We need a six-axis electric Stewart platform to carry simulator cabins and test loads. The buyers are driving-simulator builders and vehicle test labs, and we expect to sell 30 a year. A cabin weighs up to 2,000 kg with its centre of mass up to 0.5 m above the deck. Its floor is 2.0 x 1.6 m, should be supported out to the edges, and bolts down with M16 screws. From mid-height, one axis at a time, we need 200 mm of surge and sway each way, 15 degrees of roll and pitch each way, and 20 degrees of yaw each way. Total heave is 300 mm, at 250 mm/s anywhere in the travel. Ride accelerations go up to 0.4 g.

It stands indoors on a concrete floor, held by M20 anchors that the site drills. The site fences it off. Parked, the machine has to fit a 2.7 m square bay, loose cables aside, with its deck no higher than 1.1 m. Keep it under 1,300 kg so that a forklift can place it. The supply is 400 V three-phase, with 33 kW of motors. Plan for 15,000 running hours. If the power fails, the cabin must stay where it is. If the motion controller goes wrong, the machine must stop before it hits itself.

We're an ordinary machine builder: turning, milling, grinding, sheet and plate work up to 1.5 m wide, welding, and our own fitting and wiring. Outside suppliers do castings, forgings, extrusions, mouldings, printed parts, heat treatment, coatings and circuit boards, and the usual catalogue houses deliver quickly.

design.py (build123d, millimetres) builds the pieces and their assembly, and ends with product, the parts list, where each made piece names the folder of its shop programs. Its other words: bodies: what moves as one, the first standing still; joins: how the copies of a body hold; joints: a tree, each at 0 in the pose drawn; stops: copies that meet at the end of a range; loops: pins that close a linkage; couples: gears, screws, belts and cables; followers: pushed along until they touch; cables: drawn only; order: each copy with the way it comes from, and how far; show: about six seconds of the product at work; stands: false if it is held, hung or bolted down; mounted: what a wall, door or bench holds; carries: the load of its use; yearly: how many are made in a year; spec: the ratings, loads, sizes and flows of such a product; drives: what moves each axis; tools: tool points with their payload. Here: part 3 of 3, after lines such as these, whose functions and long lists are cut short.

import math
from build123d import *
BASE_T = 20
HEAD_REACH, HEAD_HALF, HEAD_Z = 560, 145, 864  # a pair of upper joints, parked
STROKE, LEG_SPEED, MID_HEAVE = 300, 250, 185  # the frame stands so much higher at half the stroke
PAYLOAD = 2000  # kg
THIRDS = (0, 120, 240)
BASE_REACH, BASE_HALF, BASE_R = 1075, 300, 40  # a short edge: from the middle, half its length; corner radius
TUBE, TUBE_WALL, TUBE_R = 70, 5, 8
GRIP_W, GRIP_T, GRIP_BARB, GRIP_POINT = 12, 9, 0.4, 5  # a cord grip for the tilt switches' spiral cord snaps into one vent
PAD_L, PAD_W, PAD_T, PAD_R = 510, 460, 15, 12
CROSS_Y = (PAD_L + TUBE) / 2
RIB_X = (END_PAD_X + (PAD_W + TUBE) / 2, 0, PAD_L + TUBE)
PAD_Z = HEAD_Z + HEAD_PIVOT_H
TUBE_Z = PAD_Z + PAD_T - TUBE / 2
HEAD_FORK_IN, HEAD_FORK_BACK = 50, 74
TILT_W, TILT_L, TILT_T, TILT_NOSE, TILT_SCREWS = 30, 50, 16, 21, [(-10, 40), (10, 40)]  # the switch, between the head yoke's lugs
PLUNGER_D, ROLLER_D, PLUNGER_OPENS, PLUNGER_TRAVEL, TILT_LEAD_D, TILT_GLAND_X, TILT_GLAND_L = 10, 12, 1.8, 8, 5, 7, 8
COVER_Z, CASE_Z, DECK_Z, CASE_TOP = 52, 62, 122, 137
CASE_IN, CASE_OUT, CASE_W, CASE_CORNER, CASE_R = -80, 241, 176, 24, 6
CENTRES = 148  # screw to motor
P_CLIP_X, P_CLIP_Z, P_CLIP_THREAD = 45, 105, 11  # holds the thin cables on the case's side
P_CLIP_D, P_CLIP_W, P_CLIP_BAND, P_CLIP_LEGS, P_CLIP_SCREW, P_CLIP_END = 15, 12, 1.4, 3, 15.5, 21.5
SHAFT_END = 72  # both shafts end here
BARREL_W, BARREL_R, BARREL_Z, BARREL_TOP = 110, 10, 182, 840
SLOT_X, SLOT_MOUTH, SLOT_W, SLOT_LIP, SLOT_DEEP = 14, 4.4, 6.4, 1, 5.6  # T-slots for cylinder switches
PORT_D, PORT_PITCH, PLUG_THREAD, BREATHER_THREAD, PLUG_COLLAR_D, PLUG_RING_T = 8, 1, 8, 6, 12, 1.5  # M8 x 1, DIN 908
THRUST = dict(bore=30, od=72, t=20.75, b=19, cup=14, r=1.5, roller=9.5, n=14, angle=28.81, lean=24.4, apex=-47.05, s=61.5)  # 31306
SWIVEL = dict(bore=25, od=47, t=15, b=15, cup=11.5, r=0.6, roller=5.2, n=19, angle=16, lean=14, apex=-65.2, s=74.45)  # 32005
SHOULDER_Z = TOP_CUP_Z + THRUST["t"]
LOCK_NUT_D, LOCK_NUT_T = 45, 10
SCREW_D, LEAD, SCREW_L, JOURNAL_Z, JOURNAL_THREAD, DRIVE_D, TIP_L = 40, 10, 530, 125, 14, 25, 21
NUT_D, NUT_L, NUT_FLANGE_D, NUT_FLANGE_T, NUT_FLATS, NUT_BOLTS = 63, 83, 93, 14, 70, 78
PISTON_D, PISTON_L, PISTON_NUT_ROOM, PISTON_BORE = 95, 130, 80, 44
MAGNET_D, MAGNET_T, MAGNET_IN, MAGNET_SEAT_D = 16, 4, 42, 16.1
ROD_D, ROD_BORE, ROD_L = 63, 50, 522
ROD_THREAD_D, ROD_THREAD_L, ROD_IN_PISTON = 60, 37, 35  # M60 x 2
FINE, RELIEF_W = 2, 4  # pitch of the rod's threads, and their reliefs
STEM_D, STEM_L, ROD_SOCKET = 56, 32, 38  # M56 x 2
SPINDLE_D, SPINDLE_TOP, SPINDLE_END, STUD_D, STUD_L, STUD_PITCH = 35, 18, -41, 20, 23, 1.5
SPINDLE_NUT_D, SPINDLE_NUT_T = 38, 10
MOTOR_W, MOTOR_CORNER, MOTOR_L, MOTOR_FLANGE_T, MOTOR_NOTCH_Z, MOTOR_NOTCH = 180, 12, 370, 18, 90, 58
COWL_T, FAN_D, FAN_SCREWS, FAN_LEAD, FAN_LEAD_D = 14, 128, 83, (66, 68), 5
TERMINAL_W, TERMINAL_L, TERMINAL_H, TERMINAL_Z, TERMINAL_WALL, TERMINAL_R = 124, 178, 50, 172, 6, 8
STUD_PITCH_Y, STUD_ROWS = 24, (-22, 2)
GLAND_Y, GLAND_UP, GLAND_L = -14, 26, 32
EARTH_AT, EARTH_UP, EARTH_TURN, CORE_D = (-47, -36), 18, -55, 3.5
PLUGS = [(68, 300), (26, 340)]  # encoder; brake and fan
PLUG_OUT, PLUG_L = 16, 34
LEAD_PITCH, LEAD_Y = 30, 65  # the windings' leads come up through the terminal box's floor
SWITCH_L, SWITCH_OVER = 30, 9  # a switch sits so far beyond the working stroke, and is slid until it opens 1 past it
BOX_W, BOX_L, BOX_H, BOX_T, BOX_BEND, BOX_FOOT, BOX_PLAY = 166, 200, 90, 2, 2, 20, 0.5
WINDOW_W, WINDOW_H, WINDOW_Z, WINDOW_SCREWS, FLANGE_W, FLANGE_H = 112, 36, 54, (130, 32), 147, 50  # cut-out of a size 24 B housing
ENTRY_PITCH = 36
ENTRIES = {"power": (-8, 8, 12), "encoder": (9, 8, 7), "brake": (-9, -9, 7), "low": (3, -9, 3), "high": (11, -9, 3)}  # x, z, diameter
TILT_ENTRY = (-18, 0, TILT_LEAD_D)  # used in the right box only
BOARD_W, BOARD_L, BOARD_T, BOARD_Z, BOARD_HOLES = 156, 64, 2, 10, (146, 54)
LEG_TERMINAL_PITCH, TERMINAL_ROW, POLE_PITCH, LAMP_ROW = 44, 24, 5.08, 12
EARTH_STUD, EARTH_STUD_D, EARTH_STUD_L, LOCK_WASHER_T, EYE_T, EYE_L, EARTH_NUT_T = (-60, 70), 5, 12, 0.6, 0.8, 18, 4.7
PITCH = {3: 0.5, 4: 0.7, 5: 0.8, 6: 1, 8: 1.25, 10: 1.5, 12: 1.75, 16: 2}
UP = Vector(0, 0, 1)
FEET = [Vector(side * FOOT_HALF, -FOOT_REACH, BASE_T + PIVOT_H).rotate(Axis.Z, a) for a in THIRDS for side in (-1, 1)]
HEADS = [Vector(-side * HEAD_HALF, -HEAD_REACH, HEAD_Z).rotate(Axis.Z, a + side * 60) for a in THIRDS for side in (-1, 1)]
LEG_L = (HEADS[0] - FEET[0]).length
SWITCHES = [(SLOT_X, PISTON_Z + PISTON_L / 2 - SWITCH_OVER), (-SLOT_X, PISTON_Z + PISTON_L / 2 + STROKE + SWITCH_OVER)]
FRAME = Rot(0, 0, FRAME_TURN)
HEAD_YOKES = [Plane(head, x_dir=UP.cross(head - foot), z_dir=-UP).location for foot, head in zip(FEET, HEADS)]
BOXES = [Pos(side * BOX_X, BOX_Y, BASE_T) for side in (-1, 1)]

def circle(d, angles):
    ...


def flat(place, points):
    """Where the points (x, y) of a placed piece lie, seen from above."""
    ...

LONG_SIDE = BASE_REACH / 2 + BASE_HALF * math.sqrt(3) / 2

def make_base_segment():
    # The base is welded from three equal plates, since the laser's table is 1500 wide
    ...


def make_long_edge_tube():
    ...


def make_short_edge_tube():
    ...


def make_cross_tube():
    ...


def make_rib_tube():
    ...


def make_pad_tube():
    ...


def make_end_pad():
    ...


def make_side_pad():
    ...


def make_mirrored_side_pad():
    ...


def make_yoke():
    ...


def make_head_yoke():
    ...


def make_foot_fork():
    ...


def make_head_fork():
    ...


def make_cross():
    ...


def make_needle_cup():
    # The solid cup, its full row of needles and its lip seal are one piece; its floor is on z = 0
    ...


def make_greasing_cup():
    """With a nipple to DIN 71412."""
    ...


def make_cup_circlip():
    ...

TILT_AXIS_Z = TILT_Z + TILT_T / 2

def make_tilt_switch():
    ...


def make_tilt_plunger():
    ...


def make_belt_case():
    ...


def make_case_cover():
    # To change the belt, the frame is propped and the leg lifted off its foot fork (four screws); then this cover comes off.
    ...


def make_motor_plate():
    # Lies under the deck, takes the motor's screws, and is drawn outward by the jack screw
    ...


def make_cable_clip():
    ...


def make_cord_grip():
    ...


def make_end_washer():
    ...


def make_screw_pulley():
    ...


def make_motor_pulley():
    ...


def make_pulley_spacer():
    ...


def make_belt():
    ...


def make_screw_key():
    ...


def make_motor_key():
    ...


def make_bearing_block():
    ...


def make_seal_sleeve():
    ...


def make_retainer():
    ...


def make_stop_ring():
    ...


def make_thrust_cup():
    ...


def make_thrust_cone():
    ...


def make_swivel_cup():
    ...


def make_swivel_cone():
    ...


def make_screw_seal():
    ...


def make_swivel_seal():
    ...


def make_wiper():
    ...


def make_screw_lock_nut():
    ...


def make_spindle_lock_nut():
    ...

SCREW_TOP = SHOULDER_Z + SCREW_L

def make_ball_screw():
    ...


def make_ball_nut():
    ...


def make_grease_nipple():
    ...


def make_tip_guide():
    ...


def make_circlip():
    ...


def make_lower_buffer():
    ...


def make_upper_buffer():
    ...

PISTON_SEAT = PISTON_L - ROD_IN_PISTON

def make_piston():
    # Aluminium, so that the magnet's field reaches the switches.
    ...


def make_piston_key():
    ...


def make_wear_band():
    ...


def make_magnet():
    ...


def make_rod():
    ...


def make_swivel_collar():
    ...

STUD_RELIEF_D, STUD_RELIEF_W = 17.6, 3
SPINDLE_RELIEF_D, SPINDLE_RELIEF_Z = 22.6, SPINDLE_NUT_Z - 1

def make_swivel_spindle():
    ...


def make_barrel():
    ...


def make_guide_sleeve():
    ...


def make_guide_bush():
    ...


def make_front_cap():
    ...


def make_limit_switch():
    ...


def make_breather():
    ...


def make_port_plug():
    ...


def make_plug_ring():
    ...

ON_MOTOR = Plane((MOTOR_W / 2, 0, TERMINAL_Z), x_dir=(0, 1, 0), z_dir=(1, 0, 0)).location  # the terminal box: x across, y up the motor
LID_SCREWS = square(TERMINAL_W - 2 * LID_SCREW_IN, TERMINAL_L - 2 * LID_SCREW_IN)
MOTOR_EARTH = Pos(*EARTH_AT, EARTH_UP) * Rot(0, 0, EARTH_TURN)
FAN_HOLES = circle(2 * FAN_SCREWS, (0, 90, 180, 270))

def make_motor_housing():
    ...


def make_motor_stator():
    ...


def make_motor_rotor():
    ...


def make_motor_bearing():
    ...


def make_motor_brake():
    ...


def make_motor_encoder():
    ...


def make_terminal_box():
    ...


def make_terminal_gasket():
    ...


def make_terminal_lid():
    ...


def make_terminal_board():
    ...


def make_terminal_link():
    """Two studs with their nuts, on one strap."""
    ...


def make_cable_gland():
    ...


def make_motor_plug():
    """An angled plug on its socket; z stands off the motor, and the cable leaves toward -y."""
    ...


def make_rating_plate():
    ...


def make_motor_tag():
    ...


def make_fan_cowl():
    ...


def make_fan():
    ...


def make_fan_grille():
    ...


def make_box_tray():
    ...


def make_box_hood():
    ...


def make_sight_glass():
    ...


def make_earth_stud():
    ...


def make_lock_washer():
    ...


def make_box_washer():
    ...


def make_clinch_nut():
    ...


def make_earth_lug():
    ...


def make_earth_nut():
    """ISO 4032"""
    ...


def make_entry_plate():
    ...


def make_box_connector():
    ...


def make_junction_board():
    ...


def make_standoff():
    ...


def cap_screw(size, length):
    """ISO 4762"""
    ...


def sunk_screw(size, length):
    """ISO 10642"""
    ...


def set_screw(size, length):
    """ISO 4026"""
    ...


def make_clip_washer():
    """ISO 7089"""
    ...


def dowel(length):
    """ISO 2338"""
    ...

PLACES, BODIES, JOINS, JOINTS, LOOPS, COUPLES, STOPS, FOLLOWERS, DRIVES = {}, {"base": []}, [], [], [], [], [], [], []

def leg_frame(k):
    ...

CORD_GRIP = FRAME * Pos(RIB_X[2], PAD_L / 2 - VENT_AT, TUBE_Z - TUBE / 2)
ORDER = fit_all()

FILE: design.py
# ================================================================ cables
# The cabinet stands apart and is left out; its two trunk cables plug into the connectors at the back of the base.
# Supply rails, all from the cabinet:
#   400 V 3~, 63 A: main switch, filter and two contactors feed six servo drives of 5.5 kW, 13 A rated and 26 A peak each.
#   24 V, 10 A: each junction board has one fuse for its fans (1.3 A) and another for its limit switches.
#   24 V for each brake, 1 A: through the safety relay, then through the brake relay of the leg's own drive, which lifts the brake only
#     once its motor holds the load and drops it at any fault. On the board a diode and a 33 V suppressor let it close in 40 ms.
# Stop circuit: stop buttons, the drives' ready contacts, the limit switches and the tilt switches are all normally closed, so that a cut
#   lead or a blown fuse stops the machine too. Each of them latches the safety relay: all drives brake at peak torque and the brakes
#   close; the contactors open 0.3 s later. The limit and tilt switches also open the quick-stop inputs of all six drives directly, so
#   that these brake within 4 ms, ahead of the relay. A key switch lets the legs be jogged back at a tenth of their speed.
# End limits: each drive reads its leg's stroke from the absolute encoder and slows it over the last 20 mm at either end, whatever the controller asks.
# Earth: each motor by its cable's fourth core, each box and the base by the box's stud; the frame carries only 24 V.
# For each leg (the right box serves legs 1 to 3, the left one legs 4 to 6):
#   motor: its drive, a 40 A module of the connector, orange 4 x 2.5 mm2 cable, gland, studs U V W and the earth screw
#   encoder: its drive's feedback input, a signal module of the connector, black shielded cable, outer green plug
#   brake and fan: poles 1 to 4 of the leg's terminal on the junction board, black 4 x 0.75 mm2 cable, inner green plug, and a lead from there to the fan
#   two limit switches: poles 5 to 8 of that terminal, their own leads; the board passes both signals to the stop circuit
#   tilt switch: in series with the other five on one four-core cable, by a spiral cord to a signal module of the right box's connector
ORANGE, BLACK = "#f26a21 rubber", "black rubber"
PHASES, EARTH = ("#2f8fd8 plastic", "#f0b020 plastic", "#d8281e plastic"), "#7fb020 plastic"


def coil(x, y, r, start, sweep):
    """Spare cable, wound from one angle through another; each turn lies on the one before."""
    steps = round(abs(sweep) / 60)
    return [(x + px, y + py, 12 * abs(sweep) / 360 * k / steps) for k, (px, py) in enumerate(circle(2 * r, [start + sweep * k / steps for k in range(steps + 1)]))]


# Where the power, encoder and control cables of each leg lie: (x, y), or (x, y, height over plate or floor)
ROUTES = {
    1: ([(-200, -1195, 120), (-140, -1155, 30), (-70, -1085, 55), (8, -1090, 100), (72, -1115, 45), (8, -1140, -19), (-58, -1120, 48), (-10, -1030, 105), (-30, -930, 30), *coil(70, -860, 105, 180, -1080), (-60, -700), *coil(-30, -480, 120, 215, -840), (130, -270), (270, -80), (400, 140), (345, 300)],
        [(-120, -1010, 90), (-135, -1100, 5), (-65, -1250), (50, -1320), (230, -1280), (370, -1200), (440, -1000, 15), (430, -800), (380, -560), (440, -200), (450, 100), (362, 300)],
        [(-110, -930, 40), (-90, -800), (20, -690), (190, -520), (330, -180), (420, 110), (335, 300)]),
    2: ([(222, -1290, 62), (236, -1380, 26), (302, -1430), (368, -1370, 26), (385, -1200, 45), (405, -900, 50), (400, -660, 80), (470, -575, 80), *coil(620, -620, 80, 200, 480), (715, -520, 20), *coil(792, -338, 78, 310, 400), (915, -170, 15), (1020, -90), (1070, -10, 20), (1000, 60, 20), (640, 110), (430, 230), (372, 320)],
        [(405, -1040, 50), (500, -1010), (560, -940), (560, -820), (560, -680, 15), (630, -590), (705, -610), (780, -650), (850, -560), (840, -420, 20), (760, -200), (620, 30), (450, 190), (390, 310)],
        [(385, -900, 30), (370, -740), (400, -500), (520, -200), (530, 60), (410, 220), (370, 320)]),
    3: ([(1190, 330, 130), (1090, 405, 15), (930, 415), (720, 385), (570, 320), (460, 300), (405, 375, 25)],
        [(1040, 430, 70), (1150, 400), (1240, 230), (1180, 60), (1000, 20), (800, 130), (600, 210), (460, 270), (422, 360)],
        [(920, 400, 40), (820, 370), (680, 310), (540, 270), (440, 290), (404, 370)]),
    4: ([(850, 930, 130), (740, 900, 10), (560, 850), (340, 790), *coil(112, 690, 85, 70, 510), (100, 500), (-20, 400), (-180, 335), (-290, 320), (-346, 385, 25)],
        [(650, 850, 50), (500, 820), (330, 780), (200, 740, 30), (0, 710, 65), (-110, 690, 95), (-190, 590, 40), (-200, 410), (-235, 335), (-300, 335), (-329, 390)],
        [(630, 810, 30), (500, 790), (330, 760), (225, 715), (170, 570), (60, 440), (-120, 345), (-290, 315), (-346, 380)]),
    5: ([(-850, 930, 130), (-740, 900, 10), (-560, 850), (-330, 790), *coil(-90, 640, 125, 100, -860), (-70, 440), (-200, 340), (-320, 300), (-381, 375, 25)],
        [(-790, 580, 60), (-690, 470), (-520, 400, 5), (-470, 300), (-395, 290), (-366, 370)],
        [(-765, 560, 35), (-700, 430), (-580, 320), (-460, 270), (-395, 300), (-384, 380)]),
    6: ([(-1195, 320, 130), (-1090, 400, 15), (-940, 390), (-850, 260), *coil(-780, 110, 100, 170, 500), *coil(-610, 200, 80, 290, 400), *coil(-485, 275, 60, 310, 400), (-420, 385, 25)],
        [(-1085, 70, 45), (-1030, -140, 5), (-935, -260), (-835, -200, 20), (-750, -40), (-600, 90), (-440, 210), (-402, 350)],
        [(-1030, 120, 35), (-900, 20), (-700, 20), (-520, 130), (-430, 270), (-420, 380)]),
}


def ground(x, y):
    """A cable lies on the plate, or on the floor well away from its edge."""
    beyond = max(-py - limit for a in THIRDS for turn, limit in ((a, BASE_REACH), (a + 60, LONG_SIDE)) for _, py in flat(Rot(0, 0, turn), [(x, y)]))
    return BASE_T if beyond < 90 else 0


def on(body, place, *points):
    """Points (x, y, z) of a place, each with its direction (x, y, z) there if it must have one."""
    plane = Plane(place)
    return [(body, plane.from_local_coords(p[:3]), plane.from_local_coords(p[3:]) - plane.origin if p[3:] else None) for p in points]


def laid(route, d, aside=0):
    """A route as points of the base; the cable is level wherever it lies low."""
    plan = [Vector(x, y) for x, y, *_ in route]
    ways = [(b - a).normalized() for a, b in zip(plan, plan[1:])]
    level = [(before + after).normalized() for before, after in zip(ways[:1] + ways, ways + ways[-1:])]
    return [("base", p + UP.cross(way) * aside + UP * (ground(x, y) + d / 2 + 0.5 + sum(lift)), way if sum(lift) < 25 else None) for (x, y, *lift), p, way in zip(route, plan, level)]


def cable(d, finish, points):
    """Where no direction is given, it runs midway between the points before and after."""
    ways = [(b[1] - a[1]).normalized() for a, b in zip(points, points[1:])]
    return {"d": d, "finish": finish, "through": [[body, at, way or (before + after).normalized()] for (body, at, way), before, after in zip(points, ways[:1] + ways, ways + ways[-1:])]}


DOWN, AHEAD = (0, 0, -1), (0, 1, 0)
CONNECTOR_Y, TERMINAL_MOUTH, TERMINAL_UP = BOX_L / 2 - 12, TERMINAL_ROW + 5, BOARD_Z + BOARD_T + 4


def pole(place, number):
    """Across the board: a pole of the terminal in that place (-1, 0, 1)."""
    return place * LEG_TERMINAL_PITCH + (number - 4.5) * POLE_PITCH


def leg_cables(n):
    body, at = f"cylinder {n}", leg_frame(n - 1).location
    box, place = (BOXES[1], n - 2) if n < 4 else (BOXES[0], 5 - n)
    on_motor = at * Pos(CENTRES, 0, CASE_TOP)
    terminal_box = on_motor * ON_MOTOR
    power, encoder, control = ROUTES[n]

    def to_box(kind, finish, start, route, poles=None, aside=0):
        x, z, d = ENTRIES[kind]
        x, z = x + place * ENTRY_PITCH, z + WINDOW_Z
        end = (pole(place, poles), -TERMINAL_MOUTH, TERMINAL_UP) if poles else (x, CONNECTOR_Y, z)
        return cable(d, finish, start + laid(route, d, aside) + on("base", box, (x, -BOX_L / 2 - 12, z, *AHEAD), (x, 4 - BOX_L / 2, z, *AHEAD), (*end, *AHEAD)))

    def in_clip(x, y):
        return [(P_CLIP_X + x, CASE_W / 2 + P_CLIP_BAND + P_CLIP_D / 2 + y, P_CLIP_Z + dz, *DOWN) for dz in (25, -25)]

    def from_plug(plug, aside):
        px, pz = PLUGS[plug]
        top = (CENTRES + px, MOTOR_W / 2 + PLUG_OUT, CASE_TOP + pz - PLUG_L)
        return on(body, at, (*top, *DOWN), (top[0] - 40, top[1], top[2] - 120), (P_CLIP_X + 30 + 4 * aside, top[1] - 4, CASE_TOP + 65), *in_clip(aside, 0))

    def from_switch(x, z, aside):
        slot = (x, BARREL_W / 2 - (SLOT_LIP + SLOT_DEEP) / 2)
        return on(body, at, (*slot, z - SWITCH_L / 2, *DOWN), (*slot, BARREL_Z + 100, *DOWN), (x, BARREL_W / 2 + 7, BARREL_Z + 55, 0, 0.3, -1), (SLOT_X, CASE_W / 2 - 4, BARREL_Z), *in_clip(0, aside))

    fork = (GLAND_Y, 10 - TERMINAL_L / 2, GLAND_UP)
    sheath = on(body, terminal_box, (*fork, 0, -1, 0), (GLAND_Y, -TERMINAL_L / 2 - GLAND_L, GLAND_UP, 0, -1, 0), (GLAND_Y, -TERMINAL_Z - 50, GLAND_UP))
    cables = [to_box("power", ORANGE, sheath, power), to_box("encoder", BLACK, from_plug(0, 3.7), encoder),
              to_box("brake", BLACK, from_plug(1, -3.7), control, 2.5),
              to_box("low", BLACK, from_switch(*SWITCHES[0], -5.4), control, 5.5, -6), to_box("high", BLACK, from_switch(*SWITCHES[1], 5.4), control, 7.5, -10)]
    for k, colour in zip((-1, 0, 1), PHASES):
        x = k * STUD_PITCH_Y
        cables.append(cable(CORE_D, colour, on(body, terminal_box, (*fork, *AHEAD), (x, STUD_ROWS[0] - 16, 23, *AHEAD), (x, STUD_ROWS[0] - 7, 22, *AHEAD))))
        cables.append(cable(2 * CORE_D, colour, on(body, terminal_box, (x, STUD_ROWS[1] + 8, 22, *AHEAD), (x, STUD_ROWS[1] + 30, 22, *AHEAD))))  # crimp sleeve
        cables.append(cable(CORE_D, BLACK, on(body, terminal_box, (x, STUD_ROWS[1] + 30, 22, *AHEAD), (k * LEAD_PITCH, LEAD_Y, 1, *DOWN))))
    (px, pz), (fx, fy) = PLUGS[1], FAN_LEAD
    py, crown = MOTOR_W / 2 + PLUG_OUT, MOTOR_L + COWL_T + 14
    inward = -Vector(FAN_LEAD).normalized()
    fan_ring = (*(UP * (MOTOR_L - 30) - inward * (FAN_D / 2 + 3)), *inward)
    cables.append(cable(FAN_LEAD_D, BLACK, on(body, on_motor, (px, py, pz + 10, *UP), (px, py, crown, *UP), ((px + fx) / 2, (py + fy) / 2, crown + 27), (fx, fy, crown, *DOWN), (fx, fy, MOTOR_L - 2, *DOWN), fan_ring)))
    return cables + [cable(CORE_D, EARTH, on(body, terminal_box, (*fork, *AHEAD)) + on(body, terminal_box * MOTOR_EARTH, (EYE_L, 0, LOCK_WASHER_T + EYE_T + CORE_D / 2, -1, 0, 0)))]


def box_cables(box):
    """From the board's back row to the connector: the supply, each leg's brake line and signals, and the earth of box and base."""
    wire = lambda d, start, end: cable(d, "#8a8d90 plastic", on("base", box, (start, TERMINAL_MOUTH, TERMINAL_UP, *AHEAD), (end, CONNECTOR_Y, WINDOW_Z - 9, *AHEAD)))
    x, y, z = EARTH_STUD[0] + EYE_L, EARTH_STUD[1], BOX_T + LOCK_WASHER_T + EYE_T + CORE_D / 2
    earth = cable(CORE_D, EARTH, on("base", box, (-20, CONNECTOR_Y, WINDOW_Z - 9, 0, -1, 0), (-20, y - 2, 25, *DOWN), (x, y, z, -1, 0, 0)))
    return [wire(5, pole(0, 3.5), -2), *[wire(4, pole(place, poles), place * ENTRY_PITCH + aside) for place in (-1, 0, 1) for poles, aside in ((1.5, -10), (6.5, 7))], earth]


# Under the frame, (x, y) or (x, y, height over the tubes' underside); the ties that hold the cable to the tubes are left out
TILT_LINK = [(225, 430, 12), (190, 335), (100, CROSS_Y), (-340, CROSS_Y), (RIB_X[0], 200), (-435, 100), (-470, 35), (-510, 20, 12)]
TILT_DROP = [(285, 400, 12), (300, 330), (380, CROSS_Y), (520, CROSS_Y), (RIB_X[2], 220)]


def tilt_cables():
    """From switch to switch in the order 3, 2, 1, 6, 5, 4, and down to the base; a plug bridges the spare gland of the first."""
    under = TUBE_Z - (TUBE + TILT_LEAD_D) / 2 - 0.5

    def gland(n, side, sense):
        return on("frame", HEAD_YOKES[n - 1], (side * (-1) ** n * TILT_GLAND_X, TILT_NOSE + TILT_L + TILT_GLAND_L, TILT_AXIS_Z, 0, sense, 0))

    def tied(route, side=1):
        return [(body, at + UP * sum(lift), way) for (x, y, *lift) in route for body, at, way in on("frame", FRAME, (x, side * y, under))]

    runs = [gland(a, -1, 1) + gland(b, -1, -1) for a, b in ((3, 2), (1, 6), (5, 4))]
    runs += [gland(a, 1, 1) + tied(TILT_LINK, side) + gland(b, 1, -1) for a, b, side in ((2, 1, -1), (5, 6, 1))]
    x, z = TILT_ENTRY[0], WINDOW_Z + TILT_ENTRY[1]
    hanging = on("frame", CORD_GRIP, *[(0, y, -GRIP_T / 2, 0, -1, 0) for y in (GRIP_W, -GRIP_W)], (0, -75, -55, *DOWN))
    runs.append(gland(4, 1, 1) + tied(TILT_DROP) + hanging + on("base", BOXES[1], (x + 60, -BOX_L / 2 - 260, z + 20), (x, -BOX_L / 2 - 12, z, *AHEAD), (x, CONNECTOR_Y, z, *AHEAD)))
    return [cable(TILT_LEAD_D, BLACK, run) for run in runs]


CABLES = [found for n in ROUTES for found in leg_cables(n)] + [found for box in BOXES for found in box_cables(box)] + tilt_cables()

# The controller commands poses, never single legs: 250 of surge or sway, 18 degrees of roll or pitch, 24 of yaw, and less of each where they combine.
# It keeps each head fork within 53 degrees of square to the frame; there the payload at 0.5 g asks 20 kN of a leg at most.
# Some mixes of full strokes would go further: from 62 degrees the frame meets a motor, and further on the legs lose their hold. On every way there
# a tilt switch opens first, whatever the controller does, and the quick stop halts frame and payload short of the motors.
# Nobody stands within the frame's reach while it runs: the site has a fence, with its gate in the stop circuit.
def strokes(surge=0, sway=0, heave=MID_HEAVE, roll=0, pitch=0, yaw=0):
    """How far each rod stands out for a pose of the frame, which turns about the middle of the upper joints."""
    pose = Pos(surge, sway, HEAD_Z + heave) * Rot(roll, pitch, yaw) * Pos(0, 0, -HEAD_Z)
    return [round(((pose * Pos(head)).position - foot).length - LEG_L, 1) for foot, head in zip(FEET, HEADS)]


POSES = [strokes(heave=0), strokes(pitch=14), strokes(roll=14), strokes(yaw=18), strokes(surge=130, sway=-130), strokes(heave=355), strokes(heave=0)]
SHOW = [{"move": {f"leg {k + 1}": out for k, out in enumerate(pose)}, "seconds": round(max(abs(a - b) for a, b in zip(before, pose)) / LEG_SPEED + 0.15, 1)} for before, pose in zip(POSES, POSES[1:])]


def copies(piece, shape):
    return [place * shape for place in PLACES[piece]]


if __name__ == "__main__":
    assembly = Compound(children=[
        *copies("Base segment", make_base_segment()),  # Base segment
        *copies("Long edge tube", make_long_edge_tube()),  # Long edge tube
        *copies("Short edge tube", make_short_edge_tube()),  # Short edge tube
        *copies("Cross tube", make_cross_tube()),  # Cross tube
        *copies("Rib tube", make_rib_tube()),  # Rib tube
        *copies("Pad tube", make_pad_tube()),  # Pad tube
        *copies("End pad", make_end_pad()),  # End pad
        *copies("Side pad", make_side_pad()),  # Side pad
        *copies("Mirrored side pad", make_mirrored_side_pad()),  # Mirrored side pad
        *copies("Yoke", make_yoke()),  # Yoke
        *copies("Head yoke", make_head_yoke()),  # Head yoke
        *copies("Foot fork", make_foot_fork()),  # Foot fork
        *copies("Head fork", make_head_fork()),  # Head fork
        *copies("Belt case", make_belt_case()),  # Belt case
        *copies("Case cover", make_case_cover()),  # Case cover
        *copies("Motor plate", make_motor_plate()),  # Motor plate
        *copies("End washer", make_end_washer()),  # End washer
        *copies("Bearing block", make_bearing_block()),  # Bearing block
        *copies("Pulley spacer", make_pulley_spacer()),  # Pulley spacer
        *copies("Seal sleeve", make_seal_sleeve()),  # Seal sleeve
        *copies("Retainer", make_retainer()),  # Retainer
        *copies("Stop ring", make_stop_ring()),  # Stop ring
        *copies("Tip guide", make_tip_guide()),  # Tip guide
        *copies("Piston", make_piston()),  # Piston
        *copies("Piston key", make_piston_key()),  # Piston key
        *copies("Rod", make_rod()),  # Rod
        *copies("Swivel collar", make_swivel_collar()),  # Swivel collar
        *copies("Swivel spindle", make_swivel_spindle()),  # Swivel spindle
        *copies("Barrel", make_barrel()),  # Barrel
        *copies("Guide sleeve", make_guide_sleeve()),  # Guide sleeve
        *copies("Front cap", make_front_cap()),  # Front cap
        *copies("Box tray", make_box_tray()),  # Box tray
        *copies("Box hood", make_box_hood()),  # Box hood
        *copies("Sight glass", make_sight_glass()),  # Sight glass
        *copies("Junction board", make_junction_board()),  # Junction board
        *copies("Motor housing", make_motor_housing()),  # Motor housing
        *copies("Motor stator", make_motor_stator()),  # Motor stator
        *copies("Motor rotor", make_motor_rotor()),  # Motor rotor
        *copies("Motor bearing", make_motor_bearing()),  # Motor bearing
        *copies("Motor brake", make_motor_brake()),  # Motor brake
        *copies("Motor encoder", make_motor_encoder()),  # Motor encoder
        *copies("Terminal box", make_terminal_box()),  # Terminal box
        *copies("Terminal gasket", make_terminal_gasket()),  # Terminal gasket
        *copies("Terminal board", make_terminal_board()),  # Terminal board
        *copies("Terminal link", make_terminal_link()),  # Terminal link
        *copies("Cable gland", make_cable_gland()),  # Cable gland
        *copies("Motor plug", make_motor_plug()),  # Motor plug
        *copies("Rating plate", make_rating_plate()),  # Rating plate
        *copies("Motor tag", make_motor_tag()),  # Motor tag
        *copies("Terminal lid", make_terminal_lid()),  # Terminal lid
        *copies("Fan cowl", make_fan_cowl()),  # Fan cowl
        *copies("Fan", make_fan()),  # Fan
        *copies("Fan grille", make_fan_grille()),  # Fan grille
        *copies("Ball screw", make_ball_screw()),  # Ball screw
        *copies("Ball nut", make_ball_nut()),  # Ball nut
        *copies("Cross", make_cross()),  # Cross
        *copies("Needle cup", make_needle_cup()),  # Needle cup
        *copies("Greasing cup", make_greasing_cup()),  # Greasing cup
        *copies("Cup circlip", make_cup_circlip()),  # Cup circlip
        *copies("Guide bush", make_guide_bush()),  # Guide bush
        *copies("Thrust cup", make_thrust_cup()),  # Thrust cup
        *copies("Thrust cone", make_thrust_cone()),  # Thrust cone
        *copies("Swivel cup", make_swivel_cup()),  # Swivel cup
        *copies("Swivel cone", make_swivel_cone()),  # Swivel cone
        *copies("Screw seal", make_screw_seal()),  # Screw seal
        *copies("Swivel seal", make_swivel_seal()),  # Swivel seal
        *copies("Wiper", make_wiper()),  # Wiper
        *copies("Screw lock nut", make_screw_lock_nut()),  # Screw lock nut
        *copies("Spindle lock nut", make_spindle_lock_nut()),  # Spindle lock nut
        *copies("Screw pulley", make_screw_pulley()),  # Screw pulley
        *copies("Motor pulley", make_motor_pulley()),  # Motor pulley
        *copies("Belt", make_belt()),  # Belt
        *copies("Screw key", make_screw_key()),  # Screw key
        *copies("Motor key", make_motor_key()),  # Motor key
        *copies("Circlip", make_circlip()),  # Circlip
        *copies("Wear band", make_wear_band()),  # Wear band
        *copies("Lower buffer", make_lower_buffer()),  # Lower buffer
        *copies("Upper buffer", make_upper_buffer()),  # Upper buffer
        *copies("Grease nipple", make_grease_nipple()),  # Grease nipple
        *copies("Breather", make_breather()),  # Breather
        *copies("Port plug", make_port_plug()),  # Port plug
        *copies("Plug ring", make_plug_ring()),  # Plug ring
        *copies("Cable clip", make_cable_clip()),  # Cable clip
        *copies("Cord grip", make_cord_grip()),  # Cord grip
        *copies("Limit switch", make_limit_switch()),  # Limit switch
        *copies("Tilt switch", make_tilt_switch()),  # Tilt switch
        *copies("Tilt plunger", make_tilt_plunger()),  # Tilt plunger
        *copies("Entry plate", make_entry_plate()),  # Entry plate
        *copies("Box connector", make_box_connector()),  # Box connector
        *copies("Magnet", make_magnet()),  # Magnet
        *copies("Standoff", make_standoff()),  # Standoff
        *copies("Earth stud", make_earth_stud()),  # Earth stud
        *copies("Lock washer", make_lock_washer()),  # Lock washer
        *copies("Earth lug", make_earth_lug()),  # Earth lug
        *copies("Earth nut", make_earth_nut()),  # Earth nut
        *copies("Yoke screw", cap_screw(12, 25)),  # Yoke screw
        *copies("Fork screw", cap_screw(10, 45)),  # Fork screw
        *copies("Case screw", cap_screw(10, 100)),  # Case screw
        *copies("Pad screw", sunk_screw(12, 30)),  # Pad screw
        *copies("Switch screw", cap_screw(4, 25)),  # Switch screw
        *copies("Tie screw", cap_screw(8, 70)),  # Tie screw
        *copies("Cap screw", cap_screw(8, 40)),  # Cap screw
        *copies("Nut screw", cap_screw(8, 35)),  # Nut screw
        *copies("Motor screw", cap_screw(12, 45)),  # Motor screw
        *copies("Fan screw", cap_screw(4, 16)),  # Fan screw
        *copies("Lid screw", cap_screw(5, 12)),  # Lid screw
        *copies("Earth screw", cap_screw(5, 12)),  # Earth screw
        *copies("Box screw", cap_screw(6, 12)),  # Box screw
        *copies("Flange screw", cap_screw(4, 10)),  # Flange screw
        *copies("Board screw", cap_screw(3, 8)),  # Board screw
        *copies("Cover screw", sunk_screw(5, 20)),  # Cover screw
        *copies("Jack screw", sunk_screw(6, 25)),  # Jack screw
        *copies("End screw", sunk_screw(8, 20)),  # End screw
        *copies("Fork set screw", set_screw(6, 10)),  # Fork set screw
        *copies("Clip screw", cap_screw(5, 12)),  # Clip screw
        *copies("Clip washer", make_clip_washer()),  # Clip washer
        *copies("Box washer", make_box_washer()),  # Box washer
        *copies("Clinch nut", make_clinch_nut()),  # Clinch nut
        *copies("Yoke dowel", dowel(20)),  # Yoke dowel
        *copies("Fork dowel", dowel(32)),  # Fork dowel
    ])


def made(folder, material, finish, **more):
    return {"folder": folder, "material": material, "finish": finish, **more}


def bought(name, material, finish, grams, **more):
    return {"bought": name, "material": material, "finish": finish, "grams": grams, **more}


def thread(male, d, pitch, z0, z1, x=0, y=0):
    return {"male": male, "d": d, "pitch": pitch, "from": [x, y, z0], "to": [x, y, z1]}


# The 42CrMo4 is bought quenched and tempered to 28 to 32 HRC.
STEEL, ALUMINIUM, PAINT, BLACKENED, ANODISED = "mild steel S235", "aluminium 6061-T6", "#26282c paint", "blackened steel", "#1c1d20 anodised"
MOTOR = "servo motor 180 frame, 400 V 5.5 kW 35 N m 1500 rpm, with 24 V brake and absolute encoder"
FAN = "cooling fan unit for 180 frame, 24 V 10 W"
BALL_SCREW = "heavy ball screw and nut 40 x 10, ground, thread 530 long, 58 kN, ends machined"  # its nut is rated for 2500 rpm
THRUST_BEARING, SWIVEL_BEARING = "steep-angle taper roller bearing 31306, 30 x 72 x 20.75, 47 kN", "taper roller bearing 32005, 25 x 47 x 15"
CROSS_KIT = "universal joint cross kit 30.2 x 92"  # two cups bear 76 kN static: 3.8 times a leg's working load, and twice its peak
TILT_SWITCH = "roller-plunger limit switch, normally closed with positive opening, 24 V 1 A, 8 mm travel, two glands, IP67"

product = {
    "name": "Six-axis Stewart motion platform",
    "yearly": 30,
    "pieces": {
        "Base segment": made("base_segment", STEEL, "#3a3e48 paint"),
        "Long edge tube": made("long_edge_tube", STEEL, PAINT),
        "Short edge tube": made("short_edge_tube", STEEL, PAINT),
        "Cross tube": made("cross_tube", STEEL, PAINT),
        "Rib tube": made("rib_tube", STEEL, PAINT),
        "Pad tube": made("pad_tube", STEEL, PAINT),
        "End pad": made("end_pad", STEEL, PAINT),
        "Side pad": made("side_pad", STEEL, PAINT),
        "Mirrored side pad": made("mirrored_side_pad", STEEL, PAINT),
        "Yoke": made("yoke", "alloy steel 42CrMo4", BLACKENED),
        "Head yoke": made("head_yoke", "alloy steel 42CrMo4", BLACKENED),
        "Foot fork": made("foot_fork", "steel C45", BLACKENED),
        "Head fork": made("head_fork", "steel C45", BLACKENED, threads=[thread(False, STUD_D, STUD_PITCH, HEAD_FORK_IN, HEAD_FORK_BACK)]),
        "Belt case": made("belt_case", ALUMINIUM, ANODISED),
        "Case cover": made("case_cover", ALUMINIUM, ANODISED),
        "Motor plate": made("motor_plate", STEEL, "zinc steel"),
        "End washer": made("end_washer", "steel C45", BLACKENED),
        "Bearing block": made("bearing_block", ALUMINIUM, ANODISED),
        "Pulley spacer": made("pulley_spacer", "steel C45", BLACKENED),
        "Seal sleeve": made("seal_sleeve", "steel C45", "ground steel"),
        "Retainer": made("retainer", "steel C45", BLACKENED),
        "Stop ring": made("stop_ring", "steel C45", BLACKENED),
        "Tip guide": made("tip_guide", "acetal (POM)", "white plastic"),
        "Piston": made("piston", "aluminium 7075-T6", "aluminium", threads=[thread(False, ROD_THREAD_D, FINE, PISTON_SEAT + RELIEF_W, PISTON_L)]),
        "Piston key": made("piston_key", "acetal (POM)", "white plastic"),
        "Rod": made("rod", "steel C45", "chrome", threads=[thread(True, ROD_THREAD_D, FINE, 0, ROD_THREAD_L - RELIEF_W), thread(False, STEM_D, FINE, ROD_L - ROD_SOCKET + RELIEF_W, ROD_L)]),
        "Swivel collar": made("swivel_collar", "alloy steel 42CrMo4", "nickel", threads=[thread(True, STEM_D, FINE, -STEM_L, -RELIEF_W)]),
        "Swivel spindle": made("swivel_spindle", "alloy steel 42CrMo4", "bright steel", threads=[thread(True, STUD_D, STUD_PITCH, SPINDLE_TOP + STUD_RELIEF_W, SPINDLE_TOP + STUD_L), thread(True, SWIVEL["bore"], STUD_PITCH, SPINDLE_END, SPINDLE_RELIEF_Z)]),
        "Barrel": made("barrel", "aluminium 6063-T6", "aluminium"),
        "Guide sleeve": made("guide_sleeve", ALUMINIUM, "aluminium"),
        "Front cap": made("front_cap", ALUMINIUM, ANODISED),
        "Box tray": made("box_tray", "steel DC01", PAINT),
        "Box hood": made("box_hood", "steel DC01", PAINT),
        "Junction board": made("junction_board", "FR4", "green"),
        "Sight glass": made("sight_glass", "acrylic", "clear"),
        "Motor housing": bought(MOTOR, "aluminium", "#1a1b1e paint", 10500, threads=[thread(False, 4, PITCH[4], MOTOR_L - 10, MOTOR_L, x, y) for x, y in FAN_HOLES]),
        "Motor stator": bought(MOTOR, "electrical steel and copper", "copper", 13000),
        "Motor rotor": bought(MOTOR, "steel", "bright steel", 8500, threads=[thread(False, 8, PITCH[8], SHAFT_END - CASE_TOP, SHAFT_END - CASE_TOP + 20)]),
        "Motor bearing": bought(MOTOR, "bearing steel", "ground steel", 370),
        "Motor brake": bought(MOTOR, "steel", "zinc steel", 3200),
        "Motor encoder": bought(MOTOR, "plastic", "grey plastic", 90),
        "Terminal box": bought(MOTOR, "aluminium", "#1a1b1e paint", 650, inside="aluminium", threads=[thread(False, 5, PITCH[5], top - 14, top, *at) for top, at in [*((TERMINAL_H, at) for at in LID_SCREWS), (EARTH_UP, EARTH_AT)]]),
        "Terminal gasket": bought(MOTOR, "rubber NBR", "#d8d8d8 rubber", 5),
        "Terminal board": bought(MOTOR, "bakelite", "black plastic", 90),
        "Terminal link": bought(MOTOR, "brass", "nickel", 35),
        "Cable gland": bought(MOTOR, "brass", "nickel", 45),
        "Motor plug": bought(MOTOR, "plastic", "#2f9e4f plastic", 35),
        "Rating plate": bought(MOTOR, "aluminium", "#58b8e6 paint", 5),
        "Motor tag": bought(MOTOR, "aluminium", "#e8e8e8 paint", 1),
        "Terminal lid": bought("terminal box lid for 180 frame", "aluminium", "#6d7688 paint", 175),
        "Fan cowl": bought(FAN, "PA6-GF30", "#1e9fd8 plastic", 350),
        "Fan": bought(FAN, "PBT", "#3a3632 plastic", 300),
        "Fan grille": bought(FAN, "steel", "chrome", 40),
        "Ball screw": bought(BALL_SCREW, "bearing steel", "bright steel", 5400, threads=[thread(True, SCREW_D, LEAD, SHOULDER_Z, SCREW_TOP), thread(True, THRUST["bore"], 1.5, JOURNAL_Z, JOURNAL_Z + JOURNAL_THREAD), thread(False, 8, PITCH[8], SHAFT_END, SHAFT_END + 20)]),
        "Ball nut": bought(BALL_SCREW, "bearing steel", "grey steel", 1338, threads=[thread(False, SCREW_D, LEAD, -NUT_FLANGE_T, NUT_L - NUT_FLANGE_T), {"male": False, "d": 6, "pitch": 1, "from": [0, -NUT_FLATS / 2, -NUT_FLANGE_T / 2], "to": [0, 8 - NUT_FLATS / 2, -NUT_FLANGE_T / 2]}]),
        "Cross": bought(f"{CROSS_KIT}: forged cross, case-hardened and ground", "case-hardening steel 16MnCr5", "grey steel", 425),
        "Needle cup": bought(f"{CROSS_KIT}: sealed full-complement needle cup, 38 kN static", "bearing steel 100Cr6", "ground steel", 75),
        "Greasing cup": bought(f"{CROSS_KIT}: sealed full-complement needle cup with grease nipple, 38 kN static", "bearing steel 100Cr6", "ground steel", 77),
        "Cup circlip": bought("bore circlip DIN 472 30 x 1.5, heavy type, groove 31.4 x 1.6", "spring steel", "blackened spring steel", 2.5, flexible=True),
        "Guide bush": bought("wrapped composite bush 63 x 68 x 60, PTFE-lined", "mild steel strip with sintered bronze and PTFE lining", "tin-plated steel", 232),
        "Thrust cup": bought(THRUST_BEARING, "bearing steel 100Cr6", "ground steel", 135),
        "Thrust cone": bought(THRUST_BEARING, "bearing steel 100Cr6", "ground steel", 250),
        "Swivel cup": bought(SWIVEL_BEARING, "bearing steel 100Cr6", "ground steel", 36),
        "Swivel cone": bought(SWIVEL_BEARING, "bearing steel 100Cr6", "ground steel", 74),
        "Screw seal": bought("rotary shaft seal 40 x 80 x 7, type A, nbr", "rubber NBR", "black rubber", 40),
        "Swivel seal": bought("rotary shaft seal 35 x 47 x 7, type A, nbr", "rubber NBR", "black rubber", 10),
        "Wiper": bought("rod wiper 63 x 75 x 7, steel-cased, nbr", "rubber NBR", "black rubber", 22),
        "Screw lock nut": bought("self-locking shaft nut M30 x 1.5", "steel", BLACKENED, 65, threads=[thread(False, THRUST["bore"], 1.5, -LOCK_NUT_T, 0)]),
        "Spindle lock nut": bought("self-locking shaft nut M25 x 1.5", "steel", BLACKENED, 45, threads=[thread(False, SWIVEL["bore"], STUD_PITCH, -SPINDLE_NUT_T, 0)]),
        "Screw pulley": bought("timing pulley HTD 8M, 36 teeth, 50 mm belt, bore 25, keyway", "steel C45", BLACKENED, 2200),
        "Motor pulley": bought("timing pulley HTD 8M, 36 teeth, 50 mm belt, bore 35, keyway, flanged", "steel C45", BLACKENED, 2200),
        "Belt": bought("timing belt round-tooth 8 mm, 50 wide, endless, 584 long, 73 teeth", "rubber", "black rubber", 140, flexible=True),
        "Screw key": bought("parallel key DIN6885 A 8 x 7 x 40, steel C45", "steel C45", "bright steel", 17),
        "Motor key": bought("parallel key DIN6885 A 10 x 8 x 40, steel C45", "steel C45", "bright steel", 24),
        "Circlip": bought("shaft circlip DIN 471 30 x 1.5, groove 28.6 x 1.6", "spring steel", "blackened spring steel", 3.2, flexible=True),
        "Wear band": bought("piston guide tape 15 x 2.5, cut for bore 96", "PTFE", "#6b4a2b plastic", 25),
        "Lower buffer": bought("cellular polyurethane buffer ring 88 x 48 x 40, 340 J at 70% squeeze", "polyurethane foam", "#c8a24a rubber", 90),
        "Upper buffer": bought("cellular polyurethane buffer ring 90 x 66 x 40, 230 J at 70% squeeze", "polyurethane foam", "#c8a24a rubber", 62),
        "Grease nipple": bought("flush grease nipple M6, DIN 3405 A", "steel", "zinc steel", 2, threads=[thread(True, 6, PITCH[6], -6, 0)]),
        "Breather": bought("breather plug M8 x 1 with sintered disc, hexagon 11", "brass", "nickel", 4, threads=[thread(True, PORT_D, PORT_PITCH, -BREATHER_THREAD, 0)]),
        "Port plug": bought("screw plug DIN908 M8x1, steel, hexagon socket 4", "mild steel S235", BLACKENED, 5, threads=[thread(True, PORT_D, PORT_PITCH, -PLUG_THREAD, -PLUG_RING_T)]),
        "Plug ring": bought("flat sealing ring DIN 7603 8 x 12 x 1.5, aluminium", "aluminium", "aluminium", 0.3),
        "Cord grip": bought("snap-in cord grip for a 5 mm cable, 6 mm hole, 5 mm wall, black", "PA6", "black plastic", 1.4),
        "Cable clip": bought("nylon P-clip 15 mm, 12 wide, M5, black", "PA6", "black plastic", 1.6),
        "Limit switch": bought("normally closed reed switch for cylinder T-slot with clamp screw, 24 V 0.1 A", "plastic", "#c9c9c9 plastic", 8),
        "Tilt switch": bought(TILT_SWITCH, "zinc", "grey paint", 95),
        "Tilt plunger": bought(TILT_SWITCH, "stainless steel", "bright steel", 20),
        "Entry plate": bought("cable entry plate size 24 B, 16 cables, with strain relief", "PA6", "black plastic", 50),
        "Box connector": bought("keyed modular connector size 24 B, bulkhead, 3 x 4 poles 690 V 40 A and 3 signal modules", "aluminium", "grey paint", 420),
        "Magnet": {"bought": f"MAGNET {MAGNET_D}x{MAGNET_T}"},
        "Standoff": {"bought": f"STANDOFF M3x{BOARD_Z}"},
        "Earth stud": {"bought": f"STUD M{EARTH_STUD_D}x{EARTH_STUD_L}"},
        "Lock washer": bought("serrated lock washer DIN 6798 A 5.3", "spring steel", "zinc steel", 0.3),
        "Earth lug": bought("bare crimp lug DIN 46234 5-2.5", "copper", "tin", 1),
        "Earth nut": {"bought": f"ISO4032 M{EARTH_STUD_D}"},
        "Yoke screw": {"bought": "ISO4762 M12x25"},
        "Fork screw": {"bought": "ISO4762 M10x45"},
        "Case screw": {"bought": "ISO4762 M10x100"},
        "Pad screw": {"bought": "ISO10642 M12x30"},
        "Switch screw": {"bought": "ISO4762 M4x25"},
        "Tie screw": {"bought": "ISO4762 M8x70"},
        "Cap screw": {"bought": "ISO4762 M8x40"},
        "Nut screw": {"bought": "ISO4762 M8x35"},
        "Motor screw": {"bought": "ISO4762 M12x45"},
        "Fan screw": {"bought": "ISO4762 M4x16"},
        "Lid screw": {"bought": "ISO4762 M5x12"},
        "Earth screw": {"bought": "ISO4762 M5x12", "finish": "zinc steel"},
        "Box screw": {"bought": "ISO4762 M6x12"},
        "Flange screw": {"bought": "ISO4762 M4x10"},
        "Board screw": {"bought": "ISO4762 M3x8"},
        "Cover screw": {"bought": "ISO10642 M5x20"},
        "Jack screw": {"bought": "ISO10642 M6x25"},
        "End screw": {"bought": "ISO10642 M8x20"},
        "Fork set screw": {"bought": "ISO4026 M6x10"},
        "Clip screw": {"bought": "ISO4762 M5x12"},
        "Clip washer": {"bought": "ISO7089 M5"},
        "Box washer": bought("serrated lock washer DIN 6798 A 6.4", "spring steel", "zinc steel", 0.4),
        "Clinch nut": {"bought": "CLINCH M4"},
        "Yoke dowel": {"bought": "ISO2338 8x20"},
        "Fork dowel": {"bought": "ISO2338 8x32"},
    },
    "bodies": BODIES,
    "joins": JOINS,
    "joints": JOINTS,
    "loops": LOOPS,
    "couples": COUPLES,
    "stops": STOPS,
    "followers": FOLLOWERS,
    "drives": DRIVES,
    "tools": [{"on": "Cross tube-1", "at": [0, 0, PAD_Z + PAD_T], "payload_kg": PAYLOAD}],
    "carries": [{"on": ["End pad-1", "Side pad-1", "Mirrored side pad-1"], "newtons": 9.81 * PAYLOAD}],
    "order": ORDER,
    "cables": CABLES,
    "show": SHOW,
    "stands": False,
    "mounted": ["Base segment-1", "Base segment-2", "Base segment-3"],  # by the site's M20 floor anchors
    "spec": {"grams": 1175000, "volts": 400, "watts": 6 * 5500},
}
